**Background**
A builder of carton-packing and dispensing machines moves its tools with open axes that clog with paper dust. It needs a ready-to-bolt enclosed linear axis: a motor-driven carriage on a straight guided body. We will make 500 a year.

**Goals**
- Travel 400 mm between the machine's stations, with home and end-of-travel signals and soft stops beyond.
- Carry 60 kg, mounted level, its weight anywhere between the two tooling lines. Cover the full travel with it in 1 s.
- Reach 1.8 m/s with 10 kg.
- Push with 150 N continuously.
- Return to a position within ±0.1 mm.
- Allow greasing and drive adjustment without removing the tooling.

**Constraints**
- Frame: 750 mm long, flat to 0.05 mm. Fourteen M6 screws come from below on a 108 x 100 mm grid and enter 10 mm. Two 5 mm dowels stand 500 mm apart on one screw row. The drive may overhang one end, and up to 30 mm may stand out at the other.
- Tooling: two lines 128 mm apart, 80 mm above the frame. Each has M6 screws at 33 and 47 mm either side of the middle and a 5 mm dowel at the middle.
- Motor: the customer's standard 400 W servo, 1.27 N m rated, 3.8 N m peak, 3,000 rpm, 60 mm flange, plain shaft 14 x 30 mm, body 120 mm long.
- Space, cables apart: 190 mm wide, 970 mm long, and 100 mm below the frame's top beyond its end.
- Mass at most 15 kg, so one fitter can lift it.
- Dry hall, paper dust, no washing.
- Drive nips covered; covers open only with tools. The customer guards the carriage.
- Signals: 24 V, NPN.
- Factory cost at most €700 without the servo.
- We have turning, milling, grinding and assembly. Regular suppliers offer castings, forgings, profiles, sheet work, mouldings, gears, springs, heat treatment and coatings.

## Design

**What the servo leaves open**

The motor is given, so travel per motor turn comes first. At 3,000 rpm, 1.8 m/s needs at least 36 mm a turn. At 1.27 N m, 150 N allows at most 2π x 1.27 / 150 = 53 mm. I choose 40 mm, which gives 2.0 m/s and 200 N before losses.

A ball screw would need that same 40 mm lead, a costly part beside a belt. A belt pulley straight on the motor could have at most ten 5 mm teeth. Its outside diameter would be 14.8 mm, barely more than the 14 mm shaft. So there are two belt stages: 16 to 48 teeth, then a 24-tooth pulley that moves the main belt 120 mm a turn. A planetary gearbox would also do this, but belt and pulleys suit the €700 better.

Peak thrust is 2π x 3.8 / 0.04 = 597 N. The main belt is therefore tensioned to 600 N a span, so that neither span goes slack. The worst pull at a belt end is then about 1,200 N.

**Where the motor goes**

On the end of the cross shaft, the motor would reach 36 + 119.5 = 155.5 mm from the middle. With the sensors 83.5 mm out on the other side, that makes 239 mm against 190. Lengthwise behind the drive housing it would bring the module to 989 mm, before any bevel gear, against 970.

So the motor lies crosswise under the overhanging drive end, its axis 36.6 mm below the frame's top. The short belt runs in a side housing 40 mm thick with its lid. The module is then 167 mm wide and 880 mm long, and reaches 80 mm down.

**A body that the frame backs up**

The base is a U section in 6063 aluminium, 140 mm wide. The flat frame supports it under both rails, so the floor between them can be thin. The section is about 1,800 mm²: 3.7 kg over 750 mm. In steel it would weigh 10.6 kg and take the module to nearly 20 kg.

Base and side covers are extruded, because their sections are constant. The base has extra stock on its underside and rail seats, and both seats are milled in one set-up.

Two size 15 rails stand 80 mm apart, with two ball blocks on each. Only the left rail has a shoulder. The right one has 0.5 mm of side room, so it can be set parallel to the first.

**Keeping dust out while the carriage passes**

The carriage needs a slot 72 mm wide. A bellows that folds to a fifth would take 108 mm at each end for 430 mm of travel, where my end caps take 61. At the drive end it would reach 54 + 108 + 215 = 377 mm from mid stroke, 20 mm past the drive plate, and paper dust collects in the folds.

I use a stationary magnetic stainless strip, 90 x 0.15 mm, held on magnets beside the slot. Two rollers in the table lift it, and one in each acetal cap lays it down again. The wave is 220 mm long and 12.5 mm high, a radius of 245 mm. Bending stress is 190,000 x 0.15 / (2 x 245) = 58 MPa. A felt wiper in each cap sweeps the strip.

**Two pieces for the carriage**

The saddle joins the blocks and holds the belt; the table carries the tooling above the strip. In one piece, the table would hide most of the sixteen block screws. Both are milled from 6061. Dowels fit tightly in the saddle and slip into the table.

The table overhangs its neck by 30 mm to each tooling line. With all 600 N on one side, and counting only the 56 mm wide, 7.5 mm thick middle less its cross holes, bending stress is 600 x 30 / 511 = 35 MPa.

Each belt end lies with nine teeth in grooves in the saddle: 1,200 / 9 = 133 N a tooth. Clamps bolt down from above.

**Pulleys, shaft and tension**

The main belt loads the cross shaft with 1,200 N at rest and up to 1,800 N at peak thrust. Between bearings 56.5 mm apart that gives 25 N m. On the 12 mm left under the keyseat the stress is about 150 MPa, as is 76 MPa on the full 15 mm with a notch factor of 2. C45 bears about 250 MPa in rotating bending. The larger bearing, a 6202, fixes the shaft beside the overhung pulley. The 6000 at the other end floats in its housing.

The idler turns on two 6000 bearings in a tensioner that slides under ribs in the base. Two M5 screws draw it toward the end plate, with 7.5 mm of room. A jack screw between them pushes back and holds the setting. All three are reached behind the end cover.

The motor sits on a plate that slides 3 mm either way in the side housing. With the drive on the bench, a key reaches the motor pulley's clamp screw through an oval in the housing and a hole in the plate. An oval only 4.5 mm high would let it in within about 1 mm of the middle, so the oval stands upright, 4.5 + 2 x 3 = 10.5 mm high, and serves the whole adjustment. The large pulley's outer flange comes off, so the closed short belt slides on sideways.

**Signals and stops**

A stainless flag breaks the beams of three slot sensors. The limits trip 1 mm past the stroke, and the 30 mm vane stays in the beam through the overrun. Polyurethane buffers meet the saddle 15 mm past the stroke, two at each end.

**Making 500 a year**

- Plates, housings, saddle and table are milled from bar or plate. Castings would need tools and still have their seats machined. Inside corners are rounded for the cutter.
- Drive, idler and large pulleys are sawn from toothed bar and turned. The motor pulley's hub is larger than its teeth, so its grooves are milled.
- Shaft and idler axle are turned and ground.
- Caps and the ABS end cover are moulded with draft and roughly 2 mm walls. Their cross holes are drilled afterwards, so the moulds need no side cores for them.
- Flat covers, strip clamps and flag are laser-cut.
- Rails, blocks, bearings, belts, strip, sensors, buffers and screws are bought.

**Building it up**

Rails and blocks go on first, then the idler in its tensioner, the end plate and the drive plate. The drive is built aside, its short belt tensioned, and bolted on from the rear with four long M5 screws. Saddle and main belt follow, then side covers and table. The strip is laid over the open table, pressed down by the caps and clamped where it then lies. Carriage cover, end cover, flag and sensors finish it.

**Against the brief**

- Travel: met, 400 mm, with signals and stops beyond.
- 60 kg: strength met, 35 MPa in the table against a yield of about 240 MPa, and under 0.8 kN of weight on any ball block, which carries several kN. The 1 s move needs 1.6 m/s², or 101 N with about 3 kg of carriage. But the load's inertia is about 38 times the rotor's, so it needs gentle ramps and soft tuning: to be tested. The customer must say before release what ratio the servo allows. The side housing has no room for a larger driven pulley, and even 36 mm a turn would leave 31 times.
- 1.8 m/s with 10 kg: met by calculation, 2.0 m/s. Reaching 1.8 in half the travel takes about 105 N at the carriage.
- 150 N continuous: 200 N before losses; drag to be tested.
- ±0.1 mm: to be tested.
- Greasing and adjustment: met. Four nipples in the table's flanks feed the blocks. The main belt is set behind the end cover, the short belt behind the lid.
- Frame, tooling and motor interfaces: met, with fourteen M6 threads 10 mm deep on 108 x 100 mm, dowels 500 mm apart, tooling lines 128 mm apart at 80 mm, and a 14 mm motor pulley bore.
- Space: met, 167 mm wide, 880 mm long, 80 mm down, 28 mm out at the other end.
- Mass: met, 12.9 kg. The long overrun and the 3:1 stage both add to it.
- Dust: sealing to be tested. It does not keep out water.
- Nips: met at the drive, behind screwed covers. The idler's lies under the strip, held there only by magnets. If a trial shows that a hand can lift it, the idler needs a screwed guard.
- Signals: met for 24 V and NPN. But the sensors' slots open upward outside the seal: if paper dust blocks them in the dust test, inductive sensors must replace them.
- Cost: not costed; suppliers' prices must be added up first. Extruded body, belt reduction and toothed bar serve it.

The buffers take an estimated 50 J, still to be tested. That stops 60 kg at about 1.2 m/s, not at full speed. The module's instructions, still to be written, must tell the customer to limit the servo amplifier to 1.0 m/s for tools over 10 kg, which still allows the 1 s move and leaves 63 x 1.0² / 2 + 597 x 0.015 = 40 J even if the motor still pushes. Without power the belt back-drives, so this module is for level mounting.

design.py (build123d, millimetres) builds the pieces and their assembly, and ends with product, the parts list, where each made piece names the folder of its shop programs. Its other words: bodies: what moves as one, the first standing still; joins: how the copies of a body hold; joints: a tree, each at 0 in the pose drawn; stops: copies that meet at the end of a range; couples: gears, screws, belts and cables; order: each copy with the way it comes from, and how far; show: about six seconds of the product at work; stands: false if it is held, hung or bolted down; mounted: what a wall, door or bench holds; bends: pressed aside as the other moves; in_place: wound, tied or threaded where it sits; carries: the load of its use; yearly: how many are made in a year; spec: the ratings, loads, sizes and flows of such a product; harnesses: wires and cables with their ends, holds and runs, cut to length; tolerances: datums, sizes and fits that matter, by piece. Part 1 of 2:

FILE: design.py
"""Enclosed timing belt linear module: 140 wide, 400 stroke, 120 a pulley turn, 400 W servo folded under the drive end."""
import math
from dataclasses import dataclass
from functools import cache

from build123d import *


UP, DOWN, LEFT, RIGHT, FRONT, REAR = (0, 0, 1), (0, 0, -1), (-1, 0, 0), (1, 0, 0), (0, -1, 0), (0, 1, 0)
STANDS, HANGS = (Align.CENTER, Align.CENTER, Align.MIN), (Align.CENTER, Align.CENTER, Align.MAX)
PITCH = {3: 0.5, 4: 0.7, 5: 0.8, 6: 1}


@dataclass
class Holes:
    """Like holes in the face that looks along `way`. A blind thread's core goes three pitches deeper, or on as a passage."""
    way: tuple
    at: list
    d: float
    depth: float
    kind: str = "drill"  # or tap, ream
    blind: bool = False
    bore: tuple = (0, 0)  # counterbore: diameter, depth
    sink: float = 0
    passage: float = 0  # depth from the face


def pm(half, middle=0):
    return [middle - half, middle + half]


def row(count, step, middle=0):
    return [middle + (k - (count - 1) / 2) * step for k in range(count)]


def grid(*axes):
    xs, ys, zs = (a if isinstance(a, list) else [a] for a in axes)
    return [(x, y, z) for x in xs for y in ys for z in zs]


# Widths count from the middle, heights from the base's underside, lengths from mid stroke.
HALF, BODY_TOP, BODY_R, UNDERSIDE = 70, 64.5, 5, 80
STROKE, OVERTRAVEL = 400, 15
END = STROKE / 2 + OVERTRAVEL
FRONT_Y, REAR_Y, IDLER_Y, DRIVE_Y, AXIS_Z = -405, 345, -357.5, 402.5, 28.3  # base ends and pulley axes
BASE_L, BASE_Y = REAR_Y - FRONT_Y, (REAR_Y + FRONT_Y) / 2
RELIEF_X, RELIEF_Z = 25, 0.5
FLOOR_Z, WALL, WALL_X, WALL_TOP, REBATE_Z, SKIN = 10, 4.5, 59, 52, 43, 2.5
CHANNEL_X, CHANNEL_Z, RIB_X, RIB_Z = 25, 4, 22.5, (8.5, 14)  # undercut ribs for the tensioner
RAIL_X, RAIL_W, RAIL_L, RAIL_PLAY, SEAT_Z = 40, 15, 630, 0.5, 12  # rail 15
BLOCK_Y, BLOCK_W, BLOCK_H, BLOCK_HOLES, BLOCK_PORT = 50, 34, 28, 26, 25  # square block 15, greased from the top
OPENING_X, RECESS_X, STRIP_Z, COVER_TOP = 36, 47, 62, 63
MAGNET_X, MAGNET_W, MAGNET_T = 41, 6, 1.5

# Belts and pulleys: HTD 5M
TOOTH, CORD, BELT_BACK, GROOVE_R, GROOVE_DEPTH, TIP_R = 5, 0.57, 1.7, 1.6, 2.1, 0.45
MAIN_TEETH, MOTOR_TEETH, LARGE_TEETH = 24, 16, 48  # 40 a motor turn: 2 m/s and 200 N at the servo's rating
MAIN_BELT_W, SHORT_BELT_W, SHORT_BELT_X = 25, 15, -61
MAIN_FACE, SHORT_FACE = MAIN_BELT_W + 2, SHORT_BELT_W + 2
MAIN_FLANGE, FLANGE_T, FLANGE_PLAY, BEAD, UPSET = (31, 43), 1.5, 0.1, 0.5, 0.1  # spigot and rim diameters
FLARE = 10  # every flange leads the belt in at this angle
LARGE_FLANGE, LARGE_FLANGE_T, LARGE_SPIGOT, LARGE_HUB = 78.5, 3, 2.5, (26, 21)  # hub: body and nose diameters
MOTOR_HUB, CLAMP_RING, HUB_SLIT, CROSS_SLIT, HUB_NOTCH = 30, 9, 2, 1, (4.6, -8.5, 1.6)
MAIN_HUB = MAIN_FACE / 2 + FLANGE_T + BEAD
KEY_W, KEY_L, KEY_IN_SHAFT, KEY_IN_HUB = 5, 25, 3, 2.3  # DIN 6885


def tip_radius(teeth):
    return teeth * TOOTH / (2 * math.pi) - CORD


BELT_Z = AXIS_Z + tip_radius(MAIN_TEETH)

# Carriage
PAD_W, PAD_TOP, CAP_X, CAP_Z, CAP_TOP, CAP_R = 12, 80, 71, 64, 77.5, 2
SADDLE_X, SADDLE_Y, SADDLE_Z, SADDLE_TOP = 58, 100, SEAT_Z + BLOCK_H, 58
KEEL_XS, KEEL_Z = (BLOCK_W / 2 - RAIL_X, RAIL_X - BLOCK_W / 2 - RAIL_PLAY), SADDLE_Z - 4  # the left blocks bear on its flank
BELT_SLOT_X, BELT_SLOT_Z, BELT_SLOT_R = MAIN_BELT_W / 2 + 1, BELT_Z - 2.5, 3.2
BED_X, BED_Y, BED_R, GROOVE_X = 22, 52, 7.5, MAIN_BELT_W / 2 + 0.3  # beds for the belt's ends
CLAMP_Y, CLAMP_W, CLAMP_L, CLAMP_H, CLAMP_GROOVE, CLAMP_SQUEEZE = 77.5, 43, 45, 6, 3, 0.2
TABLE_Y, TONGUE_Y, TONGUE_X, NECK_X, LEDGE_X, LEDGE_Z = 54, 65, 60.5, 34, 47.5, 75
DECK_Y, DECK_Z, STEP_Z, STEP_R = 28, 71.5, 67.5, 7.5  # the deck steps down under the strip's slopes
GREASE_X, GREASE_Y, GREASE_Z, GALLERY_Z, GREASE_D = 29, BLOCK_Y - BLOCK_PORT, 68.2, 49, 3.3  # one passage for each block
NIPPLE_D, NIPPLE_L, PLUG_L, O_RING, O_RING_SEAT = 6, 6, 5, (4.5, 1.5), (7.5, 1.2)
CAP_L, MOULD_WALL, MOULD_RIB, CAP_RIB_X, DRAFT = 61, 2, 1.5, 46, 1
NOSE_Y, ROOF_Z = TABLE_Y + CAP_L - MOULD_WALL, CAP_TOP - MOULD_WALL  # inside the cap
WIPER_T, WIPER_SLOT, WIPER_SQUEEZE = 3, 2.7, 0.1
STRIP_W, STRIP_T, WAVE_H, FOOT_Y = 90, 0.15, 12.5, 110
WAVE_R = (FOOT_Y ** 2 + WAVE_H ** 2) / (4 * WAVE_H)  # under 100 MPa in the strip, and 1 to 3 N on a roller
ROLLER_D, ROLLER_BORE, ROLLER_L, LIFT_ROLLER_L, LIFT_CHAMFER, ROLLER_Y, LIFT_Y = 12, 4.3, 91, 60, 1.5, 98, 14
ROLLER_ARM = WAVE_R - (STRIP_T + ROLLER_D) / 2
ROLLER_Z = STRIP_Z + STRIP_T / 2 + WAVE_R - math.sqrt(ROLLER_ARM ** 2 - (FOOT_Y - ROLLER_Y) ** 2)
LIFT_Z = STRIP_Z + STRIP_T / 2 + WAVE_H - WAVE_R + math.sqrt(ROLLER_ARM ** 2 - LIFT_Y ** 2)
WELL_X, WELL_W, WELL_Z, WELL_R = LIFT_ROLLER_L / 2 + 0.5, ROLLER_D + 2, 61, 3.2  # for the lift rollers
ROD_D, LIFT_AXLE_L, ROLLER_AXLE_L, ROD_GROOVE = 4, 131, 141.5, (3.2, 68.05, 0.65)  # DIN 6799: diameter, from x, width
FLAG_T, FLAG_OUT, FLAG_TOP, FLAG_KNEE, FLAG_STEP, FLAG_TIP = 1, 7, 75, 65, 55, 47
FLAG_L, FLAG_ARM, FLAG_VANE = 42, 34, 30  # the vane stays in a limit sensor through the whole overrun
SENSOR_Z, SENSOR_EAR = 37, 3
SENSOR_YS = [*pm(STROKE / 2 + 1 + FLAG_VANE / 2), STROKE / 2 - 25]  # two limits and home
SLOT_MOUTH, SLOT_LIP, SLOT_W, SLOT_DEPTH = 3.4, 1.5, 5.8, 5.7  # T-slot for M3 nuts
LEAD_WAYS, CLIP_RUN, CLIP_DROP, SENSOR_CABLE = [1, 1, -1], 70, 7, 3.9
CLIP_YS = [y + way * CLIP_RUN for y, way in zip(SENSOR_YS, LEAD_WAYS)]

# Ends
END_COVER_Z = 0.8
PLATE_T, END_PLATE_X, END_PLATE_Z, END_COVER_L, WINDOW = 12, 67.2, 3.2, 28, (30, 45, 5.5)
STRIP_CLAMP, STRIP_BOLT_Y = (11, 1.5), 2  # the screws stand behind the strip's end
BUFFER_X, BUFFER_Z, BUFFER_D, BUFFER_L, BUFFER_STUD = 45, 47, 20, 30, (6, 10)
POST_L = -FRONT_Y - REAR_Y
YOKE_X, YOKE_GAP, YOKE_NOSE, YOKE_WEB, YOKE_BACK, YOKE_TOP, YOKE_R = 22, 17, 14, -25.5, -40, 13, 7.5  # from the idler's axis
YOKE_FOOT, YOKE_SOLE = (CHANNEL_X - 0.4, RIB_Z[0] - CHANNEL_Z - 0.3), CHANNEL_Z - AXIS_Z
AXLE_L, AXLE_LEAD, AXLE_GROOVE, SPACER = 50, 0.8, (8, 1.1), (10.2, 14)  # grooves to DIN 6799
SMALL_BEARING, LARGE_BEARING = (10, 15.1, 26, 8), (15, 21.4, 35, 11)  # 6000, 6202: bore, inner ring, outside, width
TIGHT, HUB_TIGHT, SLIP, END_PLAY = 0.01, 0.02, 0.01, 0.1  # rings that turn sit on m5 and in N7; g6 shafts in H7 bores
IDLER_SEAT, IDLER_RELIEF, IDLER_BORE = SMALL_BEARING[2] - HUB_TIGHT, (22, 1), SPACER[1] + 1  # the bore keeps the sleeve in line for the axle
SPACER_L, SLEEVE_L = YOKE_GAP - MAIN_HUB - END_PLAY, 2 * (MAIN_HUB - SMALL_BEARING[3])

# Drive: lengths and heights from the drive shaft's axis
HOUSING_X, LID_X, LID_T, SIDE_R, SIDE_TOP, SIDE_BOTTOM = 36, -74, 2, 2, 70 - AXIS_Z, -UNDERSIDE - AXIS_Z
MOTOR_Z, OVAL_X, OVAL_DROP, OVAL_W = -36.6 - AXIS_Z, -44.5, 9, 4.5  # the oval lets a key in to the motor pulley's clamp screw, over the whole take-up
HOUSING_Y, HOUSING_Z, POCKET = (REAR_Y + PLATE_T - DRIVE_Y, 33.5), AXIS_Z - END_COVER_Z, (44, 47, 7.5)
FIXED_X, FREE_X = -HOUSING_X + LARGE_BEARING[3], POCKET[0] / 2  # inner faces of the bearings
SHOULDER_D, SEAT_LEAD, BEARING_COVER = 30, 0.6, (52, 36, 4)
SIDE_Y, SIDE_WALL, SIDE_FLOOR, SHAFT_HOLE = 44, 3.5, -51, 30
BELT_ROOM = pm(SIDE_Y - SIDE_WALL), (SIDE_BOTTOM + SIDE_WALL, SIDE_TOP - 1.5), 36
MOTOR_PLATE, MOTOR_PLATE_R, TAKE_UP, TAKE_UP_W, PULLEY_HOLE = (68, 66, 11), 6, 3, 4.5, 38
PLATE_POCKET = pm(MOTOR_PLATE[0] / 2 + 0.1), pm(MOTOR_PLATE[1] / 2 + TAKE_UP, MOTOR_Z), MOTOR_PLATE_R
MOTOR_D, PILOT_D, PILOT_H, PILOT_RECESS, MOTOR_FLANGE_T, MOTOR_BOLT = 14, 50, 3, 3.5, 7.5, 70 / 2 / math.sqrt(2)  # servo 60
SHAFT = [(MOTOR_D - SLIP, SHORT_BELT_X - SHORT_FACE / 2 + LARGE_SPIGOT + 0.5), (LARGE_BEARING[0] + TIGHT, 0.5 - HOUSING_X), (20, FIXED_X),
         (LARGE_BEARING[0] - SLIP, -MAIN_HUB), (SMALL_BEARING[0] + TIGHT, FREE_X), (0, FREE_X + SMALL_BEARING[3] + 3)]  # diameter, from x
CIRCLIP_W, KEY_XS, CENTRES = 1.1, [-51.5, 0], (6, 4)
CIRCLIP_GROOVE = 9.6, FREE_X + SMALL_BEARING[3]  # DIN 471: diameter, from x
LARGE_END, RING_ZS = -HOUSING_X - SHORT_BELT_X, pm(CLAMP_RING / 2, OVAL_X - SHORT_BELT_X)  # the hubs, from the middle of the short belt
SHEET_T = 2

# Holes, each in its piece's coordinates
CORNER_XS, CORNER_ZS, SKIN_Z = pm(63), [8, 47.5], (REBATE_Z + WALL_TOP) / 2
RAIL_HOLES = Holes(UP, grid(0, row(11, 60), RAIL_W), 4.5, RAIL_W, bore=(7.5, 5.3))
SIDE_COVER_HOLES = Holes(RIGHT, grid(HALF, row(5, 170), SKIN_Z), 3.4, SKIN, sink=6.8)
SKIN_YS = [y + BASE_Y for _, y, _ in SIDE_COVER_HOLES.at]
BASE_HOLES = [Holes(UP, grid(pm(RAIL_X), [y for _, y, _ in RAIL_HOLES.at], SEAT_Z), 4, SEAT_Z, "tap"),  # rail bed 15
              Holes(UP, grid(pm(54), row(7, 100, BASE_Y), FLOOR_Z), 6, FLOOR_Z, "tap"),  # for the machine frame
              Holes(UP, grid(54, pm(250, BASE_Y), FLOOR_Z), 5, FLOOR_Z, "ream"),
              Holes(FRONT, grid(CORNER_XS, FRONT_Y, CORNER_ZS), 4, 14, "tap", True),
              Holes(REAR, grid(CORNER_XS, REAR_Y, CORNER_ZS), 4, 14, "tap", True),
              Holes(LEFT, grid(SKIN - HALF, SKIN_YS, SKIN_Z), 3, HALF - SKIN - WALL_X, "tap"),
              Holes(RIGHT, grid(HALF - SKIN, SKIN_YS, SKIN_Z), 3, HALF - SKIN - WALL_X, "tap")]
BLOCK_TAPS = Holes(UP, grid(pm(BLOCK_HOLES / 2), pm(BLOCK_HOLES / 2), BLOCK_H), 4, 5)
BLOCKS = grid(pm(RAIL_X), pm(BLOCK_Y), SEAT_Z)
CLAMP_BOLTS = Holes(UP, grid(pm(17.5), pm(12.5), CLAMP_H), 4.5, CLAMP_H)
CLAMP_GROOVES = [y for middle in pm(CLAMP_Y) for y in row(CLAMP_L // TOOTH, TOOTH, middle)]
DOWELS = [(s * 19, s * 32, SADDLE_TOP) for s in pm(1)]
TABLE_BOLTS = [Holes(UP, grid(pm(27), ys, top), 6.6, top - SADDLE_TOP, bore=(11, sunk)) for ys, top, sunk in ((0, DECK_Z, 6.5), (pm(46), STEP_Z, 5.7))]
BLOCK_BOLTS = Holes(UP, [(x + u, y + v, SADDLE_TOP) for x, y, _ in BLOCKS for u, v, _ in BLOCK_TAPS.at], 4.5, SADDLE_TOP - SADDLE_Z, bore=(7.5, 6.2))
# Grease goes from a nipple in the table's flank inward, down the neck, outward in the saddle, and down into the block.
NIPPLE_SEATS = [Holes((s, 0, 0), grid(s * CAP_X, pm(GREASE_Y), GREASE_Z), NIPPLE_D, NIPPLE_L, "ream", True) for s in pm(1)]
TABLE_PASSAGES = [Holes(h.way, h.at, 3.6, CAP_X - GREASE_X, blind=True) for h in NIPPLE_SEATS]
GREASE_IN = Holes(UP, grid(pm(GREASE_X), pm(GREASE_Y), SADDLE_TOP), GREASE_D, SADDLE_TOP - GALLERY_Z, blind=True, bore=O_RING_SEAT)
GALLERIES = [Holes((s, 0, 0), grid(s * SADDLE_X, pm(GREASE_Y), GALLERY_Z), 5, PLUG_L + 2, "tap", True, passage=SADDLE_X - GREASE_X + 2) for s in pm(1)]
GREASE_OUT = Holes(DOWN, grid(pm(RAIL_X), pm(GREASE_Y), SADDLE_Z), GREASE_D, GALLERY_Z - SADDLE_Z, blind=True)
SADDLE_HOLES = [BLOCK_BOLTS, GREASE_IN, *GALLERIES, GREASE_OUT, Holes(UP, DOWELS, 4.98, 7, "ream", True),  # the dowels are tight in the saddle
                Holes(DOWN, [(u, y + v, KEEL_Z) for y in pm(CLAMP_Y) for u, v, _ in CLAMP_BOLTS.at], 4, BELT_Z - KEEL_Z, "tap")]
TABLE_TAPS = Holes(UP, [(x, y, SADDLE_TOP) for h in TABLE_BOLTS for x, y, _ in h.at], 6, SADDLE_TOP - SADDLE_Z, "tap")
CAP_BOLTS = Holes(UP, grid(pm(54), TABLE_Y + 6, CAP_TOP), 3.4, CAP_TOP - DECK_Z, bore=(7.5, 4))
COVER_BOLTS = Holes(UP, grid(pm(51.5), pm(40), CAP_TOP), 3.4, CAP_TOP - LEDGE_Z, sink=6.8)
FLAG_BOLTS = Holes(LEFT, grid(-CAP_X - FLAG_T, pm(7), 71), 3.4, FLAG_T)
LIFT_BORES = [Holes((s, 0, 0), grid(s * CAP_X, pm(LIFT_Y), LIFT_Z), 5, PLUG_L + 2, "tap", True, passage=CAP_X - WELL_X + 0.5) for s in pm(1)]
TABLE_HOLES = [*NIPPLE_SEATS, *TABLE_PASSAGES, *LIFT_BORES, Holes(DOWN, DOWELS, 5.03, 5.5, "ream", True),  # a slip fit on the dowels
               Holes(DOWN, GREASE_IN.at, GREASE_D, GREASE_Z - SADDLE_TOP, blind=True),
               Holes(UP, grid(pm(HALF - PAD_W / 2), pm(33) + pm(47), PAD_TOP), 6, 10.5, "tap", True),  # for the tooling
               Holes(UP, grid(pm(HALF - PAD_W / 2), 0, PAD_TOP), 5, 8, "ream", True),
               Holes(UP, [(x, y, LEDGE_Z) for x, y, _ in COVER_BOLTS.at], 3, LEDGE_Z - CAP_Z, "tap"),
               Holes(UP, [(x, s * y, DECK_Z) for x, y, _ in CAP_BOLTS.at for s in pm(1)], 3, DECK_Z - CAP_Z, "tap"),
               Holes(LEFT, [(-CAP_X, y, z) for _, y, z in FLAG_BOLTS.at], 3, 8, "tap", True)]
CAP_BORES = [Holes((s, 0, 0), grid(s * CAP_X, ROLLER_Y, ROLLER_Z), ROD_D + 0.1, CAP_X - CAP_RIB_X + 0.5) for s in pm(1)]
STRIP_BOLTS = Holes(UP, grid(row(3, 36), STRIP_BOLT_Y, STRIP_CLAMP[1]), 3.4, STRIP_CLAMP[1])
STRIP_YS = [FRONT_Y - PLATE_T / 2, REAR_Y + PLATE_T / 2]
STRIP_TAPS = [Holes(UP, [(x, s * y, STRIP_Z) for x, y, _ in STRIP_BOLTS.at], 3, 7, "tap", True) for s in pm(1)]
END_BOLTS = Holes(FRONT, grid(CORNER_XS, -PLATE_T / 2, CORNER_ZS), 4.5, PLATE_T)
DRAW_BOLTS = Holes(FRONT, grid(pm(14), -PLATE_T / 2, AXIS_Z), 5.5, PLATE_T)
JACK_TAP = Holes(FRONT, grid(0, -PLATE_T / 2, AXIS_Z), 5, PLATE_T, "tap")  # its screw pushes against the draw screws, and locks the tensioner from outside
POST_BOLTS = Holes(FRONT, grid(pm(BUFFER_X), -PLATE_T / 2, BUFFER_Z), 5.5, PLATE_T)
END_COVER_HOLES = [Holes((s, 0, 0), grid(s * (HALF - 0.1), -PLATE_T / 2, AXIS_Z), 3.4, 3, sink=6.8) for s in pm(1)]
END_PLATE_HOLES = [END_BOLTS, DRAW_BOLTS, JACK_TAP, POST_BOLTS, STRIP_TAPS[0],
                   *[Holes((s, 0, 0), grid(s * END_PLATE_X, 0, AXIS_Z), 3, 7, "tap", True) for s in pm(1)]]
POST_HOLES = [Holes(DOWN, grid(0, 0, 0), 5, 12, "tap", True), Holes(UP, grid(0, 0, POST_L), BUFFER_STUD[0], 12, "tap", True)]
YOKE_HOLES = [Holes(RIGHT, grid(YOKE_X, 0, 0), SMALL_BEARING[0], 2 * YOKE_X, "ream"),
              Holes(FRONT, [(x, YOKE_BACK, 0) for x, _, _ in DRAW_BOLTS.at], 5, YOKE_WEB - YOKE_BACK + 5, "tap")]
DRIVE_BOLTS = Holes(REAR, grid(CORNER_XS, PLATE_T / 2, CORNER_ZS), 4.5, PLATE_T, bore=(8, 4.5))
HOUSING_BOLTS = Holes(REAR, grid(pm(29), HOUSING_Y[1], pm(22.5)), 5.5, (HOUSING_Y[1] - HOUSING_Y[0]) / 2)  # the whole drive comes off by these
BUFFER_TAPS = Holes(FRONT, POST_BOLTS.at, BUFFER_STUD[0], PLATE_T, "tap")
DRIVE_PLATE_HOLES = [DRIVE_BOLTS, BUFFER_TAPS, STRIP_TAPS[1], Holes(FRONT, [(x, -PLATE_T / 2, z + AXIS_Z) for x, _, z in HOUSING_BOLTS.at], 5, PLATE_T, "tap")]
REAR_BOLTS = Holes(REAR, grid(pm(29), HOUSING_Y[1] + SHEET_T, pm(10)), 3.4, SHEET_T)
SIDE_BOLTS = Holes(LEFT, grid(SIDE_FLOOR, pm(21), pm(13)), 5.5, -HOUSING_X - SIDE_FLOOR, bore=(9.5, 5.5))
BEARING_BOLTS = Holes(RIGHT, [(HOUSING_X + SHEET_T, y, z) for _, y, z in SIDE_BOLTS.at], 3.4, SHEET_T)
BEARING_TAPS = Holes(RIGHT, [(HOUSING_X, y, z) for _, y, z in SIDE_BOLTS.at], 3, HOUSING_X - FREE_X, "tap")
HOUSING_HOLES = [BEARING_TAPS, HOUSING_BOLTS, Holes(FRONT, [(x, HOUSING_Y[0], z) for x, _, z in HOUSING_BOLTS.at], HOUSING_BOLTS.d, HOUSING_BOLTS.depth),
                 Holes(REAR, [(x, HOUSING_Y[1], z) for x, _, z in REAR_BOLTS.at], 3, 7, "tap", True),
                 Holes(LEFT, [(-HOUSING_X, y, z) for _, y, z in SIDE_BOLTS.at], 5, HOUSING_X - FREE_X, "tap")]
LID_BOLTS = Holes(LEFT, grid(LID_X - LID_T, pm(SIDE_Y - 6), [SIDE_BOTTOM + 6, SIDE_TOP - 6]), 3.4, LID_T, bore=(6.5, 0.8))
OVAL_AT = (OVAL_X, MOTOR_Z - OVAL_DROP)
SIDE_HOLES = [SIDE_BOLTS, Holes(LEFT, [(LID_X, y, z) for _, y, z in LID_BOLTS.at], 3, 8, "tap", True)]
MOTOR_BOLTS = Holes(RIGHT, grid(MOTOR_FLANGE_T, pm(MOTOR_BOLT), pm(MOTOR_BOLT)), 5.5, MOTOR_FLANGE_T)
SLOT_TAPS = Holes(RIGHT, grid(0, pm(29), pm(15)), 4, MOTOR_PLATE[2], "tap")
SLOTS = [(y, z + MOTOR_Z) for _, y, z in SLOT_TAPS.at]
MOTOR_PLATE_HOLES = [SLOT_TAPS, Holes(RIGHT, [(0, y, z) for _, y, z in MOTOR_BOLTS.at], 5, MOTOR_PLATE[2], "tap"),
                     *[Holes((0, s, 0), grid(OVAL_X + HOUSING_X, s * MOTOR_PLATE[0] / 2, -OVAL_DROP), 3.3, 19) for s in pm(1)]]  # way for the key
DRIVE_SET = Holes(REAR, grid(0, tip_radius(MAIN_TEETH), 0), 4, 12, "tap")
END_SCREW = Holes(UP, grid(0, 0, LARGE_FLANGE_T), 5.5, LARGE_FLANGE_T + LARGE_SPIGOT, sink=11.3)
SHAFT_TAP = Holes(DOWN, grid(0, 0, SHAFT[0][1]), 5, 12, "tap", True)
HUB_BOLT = Holes(FRONT, grid(OVAL_DROP, HUB_NOTCH[1], sum(RING_ZS) / 2), 3.2, -HUB_NOTCH[1] - HUB_SLIT / 2)
HUB_TAP = Holes(FRONT, grid(OVAL_DROP, HUB_SLIT / 2, sum(RING_ZS) / 2), 3, 12, "tap")


def drill(*groups):
    for h in groups:
        with Locations(*[Plane(p, z_dir=h.way) for p in h.at]):
            Cylinder(h.d / 2, h.depth, align=HANGS, mode=Mode.SUBTRACT)
            if h.blind:
                core, more = {"tap": (h.d - PITCH.get(h.d, 0), 3 * PITCH.get(h.d, 0)), "ream": (h.d - 0.2, 1), "drill": (h.d, 0)}[h.kind]
                deep = h.passage or h.depth + more
                Cylinder(core / 2, deep, align=HANGS, mode=Mode.SUBTRACT)
                with Locations((0, 0, -deep)):
                    Cone(0, core / 2, 0.3 * core, align=HANGS, mode=Mode.SUBTRACT)
            if h.bore[0]:
                Cylinder(h.bore[0] / 2, h.bore[1], align=HANGS, mode=Mode.SUBTRACT)
            if h.sink:
                Cone(h.d / 2, h.sink - h.d / 2, h.sink - h.d, mode=Mode.SUBTRACT)


def block(xs, ys, zs, mode=Mode.ADD):
    with Locations((sum(xs) / 2, sum(ys) / 2, sum(zs) / 2)):
        Box(*(abs(b - a) for a, b in (xs, ys, zs)), mode=mode)


def panel(us, vs, radius=0, mode=Mode.ADD):
    size = abs(us[1] - us[0]), abs(vs[1] - vs[0])
    with Locations((sum(us) / 2, sum(vs) / 2)):
        RectangleRounded(*size, radius, mode=mode) if radius else Rectangle(*size, mode=mode)


def rod(d, z0, z1, mode=Mode.ADD):
    with Locations((0, 0, (z0 + z1) / 2)):
        Cylinder(d / 2, abs(z1 - z0), mode=mode)


def corners(sketch, *points):
    return [v for v in sketch.vertices() if any(math.dist((abs(v.X), v.Y), p) < 0.01 for p in points)]


def rims(part, d, *heights):
    return [e for e in part.edges().filter_by(GeomType.CIRCLE) if abs(2 * e.radius - d) < 0.05 and any(abs(e.arc_center.Z - z) < 0.01 for z in heights)]


# ---------------------------------------------------------------- body
def base_section(stock=0.0):
    """The extrusion, with stock on the underside, the rail seats and their shoulders."""
    shoulder, seat = RAIL_X - RAIL_W / 2 + stock, SEAT_Z + stock
    hollow = [(WALL_X, 34), (HALF - WALL, 28), (HALF - WALL, FLOOR_Z + 6), (WALL_X, FLOOR_Z)]
    with BuildSketch() as section:
        Polygon((0, RELIEF_Z), (RELIEF_X, RELIEF_Z), (RELIEF_X + RELIEF_Z + stock, -stock), (HALF - 1 - stock, -stock), (HALF, 1),
                (HALF, REBATE_Z), (HALF - SKIN, REBATE_Z), (HALF - SKIN, WALL_TOP), (WALL_X, WALL_TOP), *hollow,
                (RAIL_X + 8, FLOOR_Z), (RAIL_X + 8, seat), (shoulder, seat), (shoulder, RIB_Z[1]), (RIB_X, RIB_Z[1]),
                (RIB_X, RIB_Z[0]), (CHANNEL_X, RIB_Z[0]), (CHANNEL_X, CHANNEL_Z), (0, CHANNEL_Z), align=None)
        fillet(corners(section, *hollow), 2)
        fillet(corners(section, (WALL_X, WALL_TOP), (RIB_X, RIB_Z[1])), 1)
        panel((HALF - SLOT_LIP, HALF), pm(SLOT_MOUTH / 2, SENSOR_Z), mode=Mode.SUBTRACT)
        panel((HALF - SLOT_DEPTH, HALF - SLOT_LIP), pm(SLOT_W / 2, SENSOR_Z), 0.4, Mode.SUBTRACT)
        mirror(about=Plane.YZ)
    return section.sketch


def make_base():
    with BuildPart() as base:
        with BuildSketch(Plane.XZ.offset(-REAR_Y)):
            add(base_section())
        extrude(amount=BASE_L)
        block((RAIL_X - RAIL_W / 2 - RAIL_PLAY, RAIL_X), (FRONT_Y, REAR_Y), (SEAT_Z, RIB_Z[1]), Mode.SUBTRACT)  # only the left rail has a shoulder
        drill(*BASE_HOLES)
    return base.part


def side_cover_section():
    with BuildSketch() as section:
        Polygon((HALF, REBATE_Z), (HALF, COVER_TOP), (RECESS_X, COVER_TOP), (RECESS_X, STRIP_Z), (OPENING_X, STRIP_Z),
                (OPENING_X, STRIP_Z - 3), (RECESS_X + 1, STRIP_Z - 3), (RECESS_X + SKIN, COVER_TOP - SKIN),
                (HALF - SKIN, COVER_TOP - SKIN), (HALF - SKIN, REBATE_Z), align=None)
        fillet(corners(section, (HALF, COVER_TOP)), BODY_R)
        fillet(corners(section, (HALF - SKIN, COVER_TOP - SKIN)), BODY_R - SKIN)
        fillet(corners(section, (RECESS_X, COVER_TOP), (OPENING_X, STRIP_Z), (OPENING_X, STRIP_Z - 3)), 0.5)
        panel(pm(MAGNET_W / 2 + 0.1, MAGNET_X), (STRIP_Z - MAGNET_T, STRIP_Z), mode=Mode.SUBTRACT)
    return section.sketch


def make_side_cover():
    with BuildPart() as cover:
        with BuildSketch(Plane.XZ):
            add(side_cover_section())
        extrude(amount=BASE_L / 2, both=True)
        drill(SIDE_COVER_HOLES)
    return cover.part


def make_sealing_strip():
    """The wave is elastic, and rolls along with the carriage."""
    low = STRIP_Z + STRIP_T / 2
    with BuildPart() as strip:
        with BuildLine(Plane.YZ):
            run = Line((STRIP_YS[0], low), (-FOOT_Y, low))
            for y, rise in (-FOOT_Y / 2, WAVE_H / 2), (FOOT_Y / 2, WAVE_H / 2), (FOOT_Y, 0):
                run = TangentArc(run @ 1, (y, low + rise), tangent=run % 1)
            Line(run @ 1, (STRIP_YS[1], low))
        with BuildSketch(Plane.XZ.offset(-STRIP_YS[0])):
            panel(pm(STRIP_W / 2), pm(STRIP_T / 2, low))
        sweep()
    return strip.part


def make_strip_clamp():
    with BuildPart() as clamp:
        with BuildSketch():
            RectangleRounded(STRIP_W, STRIP_CLAMP[0], 2)
        extrude(amount=STRIP_CLAMP[1])
        drill(STRIP_BOLTS)
    return clamp.part


# ---------------------------------------------------------------- carriage
def tooth_groove():
    """Takes one HTD 5M tooth of the main belt."""
    with BuildPart() as groove:
        Box(2 * GROOVE_X + CLAMP_GROOVE, CLAMP_GROOVE, 2 * GROOVE_DEPTH)
        fillet(groove.edges(), CLAMP_GROOVE / 2 - 0.01)
    return groove.part


def make_saddle():
    with BuildPart() as saddle:
        with BuildSketch(Plane.XY.offset(SADDLE_Z)):
            panel(pm(SADDLE_X), pm(SADDLE_Y), 2)
        extrude(amount=SADDLE_TOP - SADDLE_Z)
        block(KEEL_XS, pm(SADDLE_Y), (KEEL_Z, SADDLE_Z))
        with BuildSketch(Plane.XY.offset(BELT_SLOT_Z)):
            panel(pm(BELT_SLOT_X), pm(CLAMP_Y - CLAMP_L / 2), BELT_SLOT_R)
        extrude(amount=SADDLE_TOP - BELT_SLOT_Z, mode=Mode.SUBTRACT)
        with BuildSketch(Plane.XY.offset(BELT_Z)):
            for s in pm(1):
                panel(pm(BED_X), (s * BED_Y, s * (SADDLE_Y + BED_R)), BED_R)
        extrude(amount=SADDLE_TOP - BELT_Z, mode=Mode.SUBTRACT)
        with Locations(*grid(0, CLAMP_GROOVES, BELT_Z)):
            add(tooth_groove(), mode=Mode.SUBTRACT)
        drill(TABLE_TAPS, *SADDLE_HOLES)
    return saddle.part


def make_belt_clamp():
    """Seats metal to metal on the saddle, and holds nine teeth of the belt in the bed's grooves."""
    with BuildPart() as clamp:
        with BuildSketch():
            RectangleRounded(CLAMP_W, CLAMP_L, 4)
        extrude(amount=CLAMP_H)
        block(pm(GROOVE_X), pm(CLAMP_L / 2), (0, BELT_BACK - CLAMP_SQUEEZE), Mode.SUBTRACT)
        drill(CLAMP_BOLTS)
    return clamp.part


def make_table():
    with BuildPart() as table:
        with BuildSketch(Plane.XY.offset(CAP_Z)) as plan:
            panel(pm(CAP_X), pm(TABLE_Y))
            for s in pm(1):
                panel((s * LEDGE_X, s * TONGUE_X), pm(TONGUE_Y), 2)  # the caps sit on these tongues
            fillet(corners(plan, *[(x, y) for x in (LEDGE_X, TONGUE_X) for y in pm(TABLE_Y)]), STEP_R)
        extrude(amount=DECK_Z - CAP_Z)
        block(pm(NECK_X), pm(TABLE_Y), (SADDLE_TOP, CAP_Z))
        for s in pm(1):
            block((s * LEDGE_X, s * CAP_X), pm(TABLE_Y), (DECK_Z, LEDGE_Z))
            block((s * (HALF - PAD_W), s * HALF), pm(TABLE_Y), (LEDGE_Z, PAD_TOP))
            with BuildSketch(Plane.XY.offset(STEP_Z)):
                panel(pm(LEDGE_X), (s * DECK_Y, s * (TONGUE_Y + STEP_R)), STEP_R)
            extrude(amount=DECK_Z - STEP_Z, mode=Mode.SUBTRACT)
            with BuildSketch(Plane.XY.offset(WELL_Z)):
                panel(pm(WELL_X), pm(WELL_W / 2, s * LIFT_Y), WELL_R)
            extrude(amount=DECK_Z - WELL_Z, mode=Mode.SUBTRACT)
        drill(*TABLE_BOLTS, *TABLE_HOLES)
    return table.part


def make_carriage_cover():
    with BuildPart() as cover:
        with BuildSketch(Plane.XY.offset(LEDGE_Z)):
            panel(pm(HALF - PAD_W - 0.3), pm(TABLE_Y - 0.2), 1)
        extrude(amount=CAP_TOP - LEDGE_Z)
        drill(COVER_BOLTS)
    return cover.part


def cap_outside():
    """The cap as its mould's cavity forms it, with the wells for its screws."""
    with BuildPart() as cap:
        with BuildSketch(Plane.XY.offset(CAP_Z)):
            panel(pm(CAP_X), (TABLE_Y, TABLE_Y + CAP_L))
        extrude(amount=CAP_TOP - CAP_Z, taper=DRAFT)
        fillet([e for e in cap.edges() if e.center().Z > CAP_Z + 1 and e.center().Y > TABLE_Y + 1], CAP_R)
        with BuildSketch(*[Pos(p) for p in CAP_BOLTS.at]):
            Circle(CAP_BOLTS.bore[0] / 2)
        extrude(amount=-CAP_BOLTS.bore[1], taper=DRAFT, mode=Mode.SUBTRACT)
    return cap.part


def make_carriage_cap(axle_holes=CAP_BORES):
    room = ROOF_Z - CAP_Z
    with BuildPart() as cap:
        add(cap_outside())
        with BuildSketch(Plane.XY.offset(CAP_Z)):
            panel(pm(CAP_X - MOULD_WALL), (0, NOSE_Y), 1)
        extrude(amount=room, taper=DRAFT, mode=Mode.SUBTRACT)
        fillet([e for e in cap.edges().filter_by_position(Axis.Z, *pm(0.01, ROOF_Z)) if e.center().Y > TONGUE_Y], 0.6)
        with BuildSketch(Plane.XY.offset(ROOF_Z)):
            for s in pm(1):
                panel((s * CAP_RIB_X, s * (CAP_RIB_X + MOULD_RIB)), (TONGUE_Y + 1, NOSE_Y + 0.5))  # ribs at the roller's ends
            panel(pm(CAP_RIB_X), (NOSE_Y - WIPER_SLOT - MOULD_RIB, NOSE_Y - WIPER_SLOT))  # rib behind the wiper
        extrude(amount=-room, taper=DRAFT / 2)
        with BuildSketch(*[Pos(x, y, ROOF_Z) for x, y, _ in CAP_BOLTS.at]):
            Circle(5.3)
        extrude(amount=DECK_Z - ROOF_Z, taper=DRAFT)
        add(cap_outside(), mode=Mode.INTERSECT)
        drill(Holes(UP, CAP_BOLTS.at, CAP_BOLTS.d, CAP_BOLTS.depth), *axle_holes)
    return cap.part


def make_wiper():
    with BuildPart() as wiper:
        with BuildSketch(Plane.XZ.offset(WIPER_SLOT / 2 - NOSE_Y)):
            panel(pm(CAP_RIB_X + 0.3), (STRIP_Z + STRIP_T - WIPER_SQUEEZE, ROOF_Z), 0.5)
        extrude(amount=WIPER_T / 2, both=True)
    return wiper.part


def make_strip_roller(length=ROLLER_L, edge=0.5):
    with BuildPart() as roller:
        Cylinder(ROLLER_D / 2, length)
        chamfer(roller.edges().filter_by(GeomType.CIRCLE), edge)
        Hole(ROLLER_BORE / 2)
    return roller.part


def make_lift_roller():
    return make_strip_roller(LIFT_ROLLER_L, LIFT_CHAMFER)


def make_lift_axle():
    return make_pin(ROD_D, LIFT_AXLE_L)


def make_roller_axle():
    root, start, width = ROD_GROOVE
    with BuildPart() as axle:
        Cylinder(ROD_D / 2, ROLLER_AXLE_L)
        chamfer(axle.edges().filter_by(GeomType.CIRCLE), ROD_D / 10)
        for s in pm(1):
            rod(ROD_D, s * start, s * (start + width), Mode.SUBTRACT)
            rod(root, s * start, s * (start + width))
    return axle.part


def flag_foot():
    with BuildSketch() as foot:
        panel(pm(FLAG_L / 2), (FLAG_KNEE, FLAG_TOP), 1)
        panel(pm(FLAG_ARM / 2), (FLAG_KNEE, FLAG_KNEE + 2 * FLAG_T), mode=Mode.SUBTRACT)
        with Locations(*[(y, FLAG_KNEE) for y in pm(FLAG_ARM / 2 + 0.75)]):
            SlotOverall(7, 1.5, rotation=90, mode=Mode.SUBTRACT)  # bend reliefs
        with Locations(*[(y, z) for _, y, z in FLAG_BOLTS.at]):
            Circle(FLAG_BOLTS.d / 2, mode=Mode.SUBTRACT)
    return foot.sketch


def flag_vane():
    with BuildSketch() as vane:
        panel(pm(FLAG_ARM / 2), (FLAG_STEP, FLAG_KNEE - FLAG_T))
        panel(pm(FLAG_VANE / 2), (FLAG_TIP, FLAG_STEP))
        fillet(corners(vane, (FLAG_ARM / 2, FLAG_STEP), (FLAG_VANE / 2, FLAG_TIP)), 1)
    return vane.sketch


def make_flag():
    t, face, out = FLAG_T, -CAP_X - FLAG_T, -CAP_X - FLAG_OUT
    with BuildPart() as flag:
        for x, leg in (face, flag_foot()), (out, flag_vane()):
            with BuildSketch(Plane.YZ.offset(x)):
                add(leg)
        extrude(amount=t)
        with BuildLine(Plane.XZ):
            FilletPolyline((face + t / 2, FLAG_TOP), (face + t / 2, FLAG_KNEE + t / 2), (out + t / 2, FLAG_KNEE + t / 2),
                           (out + t / 2, FLAG_STEP + 2), radius=1.5 * t)
        with BuildSketch(Plane.XY.offset(FLAG_TOP)):
            panel((face, face + t), pm(FLAG_ARM / 2))
        sweep()
        drill(FLAG_BOLTS)
    return flag.part


# ---------------------------------------------------------------- idler end
def make_end_plate():
    with BuildPart() as plate:
        with BuildSketch(Plane.XZ):
            panel(pm(END_PLATE_X), (END_PLATE_Z, STRIP_Z), 4)
        extrude(amount=PLATE_T / 2, both=True)
        drill(*END_PLATE_HOLES)
    return plate.part


def body_outline(half, bottom, top, radius, bevel):
    with BuildSketch() as outline:
        panel(pm(half), (bottom, top))
        fillet(corners(outline, (half, top)), radius)
        chamfer(corners(outline, (half, bottom)), bevel)
    return outline.sketch


def end_cover_outside():
    with BuildPart() as cover:
        with BuildSketch(Plane.XZ):
            add(body_outline(HALF, END_COVER_Z, BODY_TOP, BODY_R, 2))
        extrude(amount=END_COVER_L, taper=DRAFT / 2)
    return cover.part


def make_end_cover(screw_holes=END_COVER_HOLES):
    with BuildPart() as cover:
        add(end_cover_outside())
        with BuildSketch(Plane.XZ):
            panel(pm(HALF - SKIN), (END_COVER_Z + MOULD_WALL, BODY_TOP - MOULD_WALL), 3)
        extrude(amount=END_COVER_L - MOULD_WALL, taper=DRAFT / 2, mode=Mode.SUBTRACT)
        fillet(cover.edges().group_by(Axis.Y)[1], 0.6)
        with BuildSketch(Plane.XZ):
            panel(pm(STRIP_W / 2 + 1), (STRIP_Z, BODY_TOP + 1))  # notch for the strip clamp
        extrude(amount=PLATE_T, taper=DRAFT, mode=Mode.SUBTRACT)
        drill(*screw_holes)
    return cover.part


def make_tensioner():
    with BuildPart() as yoke:
        block(pm(YOKE_X), (YOKE_BACK, YOKE_NOSE), (YOKE_SOLE, YOKE_TOP))
        block(pm(YOKE_FOOT[0]), (YOKE_BACK, YOKE_NOSE), (YOKE_SOLE, YOKE_SOLE + YOKE_FOOT[1]))
        with BuildSketch(Plane.XY.offset(YOKE_SOLE)):
            panel(pm(YOKE_GAP), pm(YOKE_WEB), YOKE_R)
        extrude(amount=YOKE_TOP - YOKE_SOLE, mode=Mode.SUBTRACT)
        drill(*YOKE_HOLES)
    return yoke.part


def make_idler_axle():
    d = SMALL_BEARING[0] - SLIP
    with BuildPart() as axle:
        Cylinder(d / 2, AXLE_L)
        chamfer(axle.edges().filter_by(GeomType.CIRCLE), AXLE_LEAD)
        for s in pm(1):
            rod(d, s * YOKE_X, s * (YOKE_X + AXLE_GROOVE[1]), Mode.SUBTRACT)
        Cylinder(AXLE_GROOVE[0] / 2, AXLE_L)
    return axle.part


def make_ring(bore, outside, width):
    with BuildPart() as ring:
        rod(outside, 0, width)
        rod(bore, 0, width, Mode.SUBTRACT)
    return ring.part


def make_idler_spacer():
    return make_ring(*SPACER, SPACER_L)


def make_idler_sleeve():
    return make_ring(*SPACER, SLEEVE_L)


def make_buffer_post():
    with BuildPart() as post:
        rod(BUFFER_D, 0, POST_L)
        chamfer(post.edges().filter_by(GeomType.CIRCLE), 0.5)
        drill(*POST_HOLES)
    return post.part


# ---------------------------------------------------------------- pulleys
def toothed_section(teeth):
    with BuildSketch() as rim:
        Circle(tip_radius(teeth))
        with PolarLocations(tip_radius(teeth) - GROOVE_DEPTH + GROOVE_R, teeth):
            Circle(GROOVE_R, mode=Mode.SUBTRACT)
        fillet(rim.vertices(), TIP_R)
    return rim.sketch


def flare(teeth, d):
    """How far a flange of this diameter falls away from the belt at its rim."""
    return (d / 2 - tip_radius(teeth)) * math.tan(math.radians(FLARE))


def flange(teeth, bore, d, start, end):
    """About z, with the belt below start."""
    with BuildPart() as disc:
        with BuildSketch(Plane.XZ):
            Polygon((bore / 2, start), (tip_radius(teeth), start), (d / 2, start + flare(teeth, d)), (d / 2, end), (bore / 2, end), align=None)
        revolve(axis=Axis.Z)
    return disc.part


def keyed_bore(d, start, end):
    rod(d, start, end, Mode.SUBTRACT)
    block((0, d / 2 + KEY_IN_HUB), pm(KEY_W / 2), (start, end), Mode.SUBTRACT)


def main_pulley(staked):
    """Its spigots are staked over the flanges."""
    with BuildPart() as wheel:
        extrude(toothed_section(MAIN_TEETH), MAIN_FACE / 2, both=True)
        rod(MAIN_FLANGE[0], *pm(MAIN_HUB + (0 if staked else UPSET)))
        if staked:
            for s in pm(1):
                rod(MAIN_FLANGE[0] + 2 * BEAD, s * (MAIN_HUB - BEAD), s * MAIN_HUB)
    return wheel.part


def make_drive_pulley(staked=True):
    with BuildPart() as wheel:
        add(main_pulley(staked))
        keyed_bore(LARGE_BEARING[0], *pm(MAIN_HUB + UPSET))  # keyed hub 15
        drill(DRIVE_SET)
    return wheel.part


def make_idler_pulley(staked=True):
    with BuildPart() as idler:
        add(main_pulley(staked))
        Hole(IDLER_BORE / 2)
        for s in pm(1):
            rod(IDLER_SEAT, s * SLEEVE_L / 2, s * (MAIN_HUB + UPSET), Mode.SUBTRACT)  # housing seat 6000
            rod(IDLER_RELIEF[0], s * (SLEEVE_L / 2 - IDLER_RELIEF[1]), s * MAIN_HUB, Mode.SUBTRACT)
    return idler.part


def make_main_flange():
    return flange(MAIN_TEETH, MAIN_FLANGE[0] + FLANGE_PLAY, MAIN_FLANGE[1], 0, FLANGE_T)


def make_motor_pulley():
    """Its slit hub clamps the servo's shaft, and guides the inner edge of the belt."""
    x, y, radius = HUB_NOTCH
    with BuildPart() as wheel:
        extrude(toothed_section(MOTOR_TEETH), SHORT_FACE / 2, both=True)
        add(flange(MOTOR_TEETH, 0, MOTOR_HUB, SHORT_FACE / 2, RING_ZS[1]))
        Hole(MOTOR_D / 2)
        block(pm(MOTOR_HUB), (-MOTOR_HUB, HUB_SLIT / 2), (RING_ZS[0] - CROSS_SLIT, RING_ZS[0]), Mode.SUBTRACT)
        with BuildSketch(Plane.XY.offset(RING_ZS[0])):
            panel((0, MOTOR_HUB), pm(HUB_SLIT / 2))
            panel((x, MOTOR_HUB), (-MOTOR_HUB, y), radius)  # seat for the screw's head
        extrude(amount=CLAMP_RING, mode=Mode.SUBTRACT)
        drill(HUB_BOLT, HUB_TAP)
    return wheel.part


def make_large_pulley():
    """The shaft's end screw draws its hub against the fixed bearing."""
    with BuildPart() as wheel:
        extrude(toothed_section(LARGE_TEETH), SHORT_FACE / 2, both=True)
        rod(LARGE_HUB[0], 0, LARGE_END - 1)
        rod(LARGE_HUB[1], 0, LARGE_END)
        keyed_bore(MOTOR_D, -SHORT_FACE / 2, LARGE_END)  # keyed hub 14
    return wheel.part


def make_large_flange():
    """End washer of the large pulley, and guide for the outer edge of the belt, which slides off without it."""
    with BuildPart() as disc:
        add(flange(LARGE_TEETH, 0, LARGE_FLANGE, 0, LARGE_FLANGE_T))
        rod(MOTOR_D - FLANGE_PLAY, -LARGE_SPIGOT, 0)
        drill(END_SCREW)
    return disc.part


# ---------------------------------------------------------------- drive end
def make_drive_plate():
    with BuildPart() as plate:
        with BuildSketch(Plane.XZ):
            add(body_outline(HALF, END_COVER_Z, STRIP_Z, BODY_R - 1, 2))
            with Locations((0, AXIS_Z)):
                RectangleRounded(*WINDOW, mode=Mode.SUBTRACT)
        extrude(amount=PLATE_T / 2, both=True)
        drill(*DRIVE_PLATE_HOLES)
    return plate.part


def make_drive_housing():
    with BuildPart() as housing:
        with BuildSketch(Plane.XZ.offset(-HOUSING_Y[1])):
            panel(pm(HOUSING_X), pm(HOUSING_Z), 2)
            RectangleRounded(*POCKET, mode=Mode.SUBTRACT)
        extrude(amount=HOUSING_Y[1] - HOUSING_Y[0])
        with Locations(Plane.YZ):
            rod(LARGE_BEARING[2], -HOUSING_X, FIXED_X, Mode.SUBTRACT)  # housing seat 6202: locates the shaft
            rod(SHOULDER_D, FIXED_X, 0, Mode.SUBTRACT)
            rod(SMALL_BEARING[2], 0, HOUSING_X, Mode.SUBTRACT)  # housing seat 6000: free to float
        chamfer([e for e in housing.edges().filter_by(GeomType.CIRCLE) if abs(e.arc_center.X) > HOUSING_X - 0.01], SEAT_LEAD)
        drill(*HOUSING_HOLES)
    return housing.part


def make_rear_cover():
    with BuildPart() as cover:
        with BuildSketch(Plane.XZ.offset(-HOUSING_Y[1])) as outline:
            panel(pm(HOUSING_X - 0.5), pm(17))
            panel(pm(FREE_X + 1.5), pm(HOUSING_Z - 0.5))  # the corners stay open for the drive's screws
            fillet(outline.vertices(), 2)
        extrude(amount=-SHEET_T)
        drill(REAR_BOLTS)
    return cover.part


def make_bearing_cover():
    with BuildPart() as cover:
        with BuildSketch(Plane.YZ.offset(HOUSING_X)):
            RectangleRounded(*BEARING_COVER)
        extrude(amount=SHEET_T)
        drill(BEARING_BOLTS)
    return cover.part


def keyseat(d, z):
    with Locations(Plane((d / 2 - KEY_IN_SHAFT, 0, z), x_dir=UP, z_dir=RIGHT)):
        add(KEY, mode=Mode.SUBTRACT)


def make_drive_shaft():
    with BuildPart() as shaft:
        for (d, start), (_, end) in zip(SHAFT, SHAFT[1:]):
            rod(d, start, end)
        entries = SHAFT[0], SHAFT[1], (SHAFT[3][0], FREE_X), (SHAFT[4][0], SHAFT[5][1])
        chamfer([rim for d, z in entries for rim in rims(shaft, d, z)], 0.45)
        root, start = CIRCLIP_GROOVE
        rod(LARGE_BEARING[1], start, start + CIRCLIP_W, Mode.SUBTRACT)
        rod(root, start, start + CIRCLIP_W)
        drill(SHAFT_TAP)
        for d, (_, z), way in zip(CENTRES, (SHAFT[0], SHAFT[5]), (UP, DOWN)):
            with Locations(Plane((0, 0, z), z_dir=way)):
                Cone(d / 2, 0, d / 2 * math.sqrt(3), align=STANDS, mode=Mode.SUBTRACT)  # centres for grinding
        keyseat(MOTOR_D, KEY_XS[0])  # keyed shaft 14
        keyseat(LARGE_BEARING[0], KEY_XS[1])  # keyed shaft 15
    return shaft.part


def make_side_housing():
    with BuildPart() as housing:
        with BuildSketch(Plane.YZ.offset(LID_X)):
            panel(pm(SIDE_Y), (SIDE_BOTTOM, SIDE_TOP), SIDE_R)
        extrude(amount=-HOUSING_X - LID_X)
        with BuildSketch(Plane.YZ.offset(LID_X)):
            panel(*BELT_ROOM)
        extrude(amount=SIDE_FLOOR - LID_X, mode=Mode.SUBTRACT)
        with BuildSketch(Plane.YZ.offset(-HOUSING_X)):
            panel(*PLATE_POCKET)  # the motor plate slides here
        extrude(amount=-MOTOR_PLATE[2], mode=Mode.SUBTRACT)
        with BuildSketch(Plane.YZ.offset(-HOUSING_X)):
            Circle(SHAFT_HOLE / 2)
            with Locations((0, MOTOR_Z)):
                SlotCenterToCenter(2 * TAKE_UP, PULLEY_HOLE + 2, rotation=90)
            with Locations(*SLOTS):
                SlotCenterToCenter(2 * TAKE_UP, TAKE_UP_W, rotation=90)
        extrude(amount=SIDE_FLOOR + HOUSING_X, mode=Mode.SUBTRACT)
        with BuildSketch(*[Plane.XZ.offset(y) for y in pm(SIDE_Y)]), Locations(OVAL_AT):
            SlotCenterToCenter(2 * TAKE_UP, OVAL_W, rotation=90)
        extrude(amount=SIDE_Y - MOTOR_PLATE[0] / 2, both=True, mode=Mode.SUBTRACT)
        drill(*SIDE_HOLES)
    return housing.part


def make_lid():
    with BuildPart() as lid:
        block((LID_X - LID_T, 0), pm(SIDE_Y), (SIDE_BOTTOM, SIDE_TOP))
        fillet(lid.edges(), SIDE_R)
        split(bisect_by=Plane.YZ.offset(LID_X), keep=Keep.BOTTOM)
        drill(LID_BOLTS)
    return lid.part


def make_motor_plate():
    with BuildPart() as plate:
        with BuildSketch(Plane.YZ):
            RectangleRounded(*MOTOR_PLATE[:2], MOTOR_PLATE_R)
            Circle(PULLEY_HOLE / 2, mode=Mode.SUBTRACT)
        extrude(amount=-MOTOR_PLATE[2])
        with Locations(Plane.YZ):
            rod(PILOT_D, -PILOT_RECESS, 0, Mode.SUBTRACT)  # servo 60 input
        drill(*MOTOR_PLATE_HOLES)
    return plate.part


# ---------------------------------------------------------------- bought parts
MOTOR_FRAME, MOTOR_L, MOTOR_SHAFT = 60, 116.5, 30
POWER_OUT, ENCODER_OUT, ENCODER_TILT, LEAD_D, LEAD_END = (53, 0, -38), (104, 0, -38.2), 25, 7, -43.2
ENCODER_WAY = Vector(DOWN).rotate(Axis.Y, ENCODER_TILT)
SENSOR_BOLTS = Holes(LEFT, grid(-SENSOR_EAR, pm(9.5), 0), 3.4, SENSOR_EAR)
CLIP_BOLT = Holes(LEFT, grid(-SENSOR_EAR, 0, 0), 3.4, SENSOR_EAR)


def servo_slice(start, end, fluted=True):
    half = MOTOR_FRAME / 2
    with BuildPart() as body:
        with BuildSketch(Plane.YZ.offset(start)) as section:
            RectangleRounded(MOTOR_FRAME, MOTOR_FRAME, 5)
            if fluted:
                with GridLocations(MOTOR_FRAME, MOTOR_FRAME, 2, 2):
                    RectangleRounded(20, 20, 4, mode=Mode.SUBTRACT)
                fillet([v for v in section.vertices() if max(abs(v.X), abs(v.Y)) > half - 0.01], 1.8)
        extrude(amount=end - start)
        chamfer(body.edges().filter_by(Plane.YZ), 0.35)
    return body.part

def servo_outlets():
    elbow = POWER_OUT[0] + 3.6
    with BuildPart() as outlets:
        with BuildSketch(Plane.XZ):
            Polygon((62.5, -30), (62.5, LEAD_END), (86.5, LEAD_END), (94.5, -36), (94.5, -30), align=None)  # power
            Polygon((97, -30), (98, -35.3), (110.5, -41.2), (119.5, -35.7), (119.5, -30), align=None)  # encoder
        extrude(amount=10, both=True)
        with BuildSketch(*[Plane.XZ.offset(y) for y in pm(10)]):
            panel((62, 95), (-36.1, -35.3))
            with Locations((105.5, -35)):
                Rectangle(20, 0.8, rotation=-ENCODER_TILT)
        extrude(amount=0.35, both=True, taper=45, mode=Mode.SUBTRACT)
        with Locations(*grid(75, pm(8), -36.5)):
            Box(6, 7, 7, align=HANGS, mode=Mode.SUBTRACT)
        with Locations(*grid(75, pm(7), -35.8), *grid(104.5, pm(7), -37.6)):
            Sphere(2.3)  # screw heads
        with BuildSketch(Plane.YZ.offset(elbow)) as sleeve, Locations((0, POWER_OUT[2] + 3.6)):
            Circle(LEAD_D / 2)
        extrude(amount=6)
        revolve(sleeve.sketch, Axis((elbow, 0, POWER_OUT[2]), FRONT), 90)
    return outlets.part


def make_servo():
    """Along x from its flange face."""
    tie_screw, pan_screw = make_screw(3, 1), make_screw(3, 1, "pan")
    ties = [Rot(Z=turn) * Pos(-26.5, -16.5) for turn in range(0, 360, 90)]
    seams = [0, 1, MOTOR_FLANGE_T, 8.6, 91.5, 96, 97, MOTOR_L]  # flange, stator, rear shield, gasket, encoder cover
    with BuildPart() as servo:
        add([servo_slice(start, end, start >= MOTOR_FLANGE_T) for start, end in zip(seams, seams[1:])])
        drill(MOTOR_BOLTS)
        with Locations(Plane.YZ):
            rod(PILOT_D - 0.02, -PILOT_H, 0)
            rod(MOTOR_D + 0.1, -PILOT_H, MOTOR_SHAFT, Mode.SUBTRACT)
        with Locations(Plane.YZ.offset(MOTOR_L)):
            Cone(28, 18, 3, align=STANDS)
        block((MOTOR_L, MOTOR_L + 3), pm(10), (-MOTOR_FRAME / 2, 0))
        for start, length, places in (1, 3.5, ties[::2]), (96, 5, ties):
            with Locations(Plane.YZ.offset(start)), Locations(*places):
                Box(7.4, 7.2, length, align=STANDS, mode=Mode.SUBTRACT)
                add(tie_screw)
        with Locations(Plane.YZ.offset(MOTOR_L)), PolarLocations(0, 4), Locations((-26.5, 16.5)):
            add(pan_screw)
        add(servo_outlets())
    return servo.part


def make_servo_shaft():
    with BuildPart() as shaft:
        Cylinder((MOTOR_D - SLIP) / 2, 2 * MOTOR_SHAFT)
    return shaft.part


def make_sensor():
    """From its mounting face, at the height of its screws."""
    with BuildPart() as sensor:
        block((-13.5, 0), pm(3.3), (-6.4, 15.8))
        block((-9.5, -4.5), pm(3.3), (6.8, 15.8), Mode.SUBTRACT)
        with BuildSketch(Plane.YZ):
            RectangleRounded(26, 6.2, 1)
        extrude(amount=-SENSOR_EAR)
        for s in pm(1):
            block((-7, -4), (s * 3, s * 3.3), pm(1.5), Mode.SUBTRACT)  # indicator windows
        block((-13.2, -0.4), (1, 2), (-10.1, -6.4))
        block((-10, -3.6), (1, 2), (-9.1, -7.4), Mode.SUBTRACT)
        for span in (-12.3, -10), (-9, -7.5), (-6.5, -5), (-4, -2.3):
            block(span, pm(0.2), (-12.6, -6.4))  # pins: +, L, OUT, -
        drill(SENSOR_BOLTS)
    return sensor.part
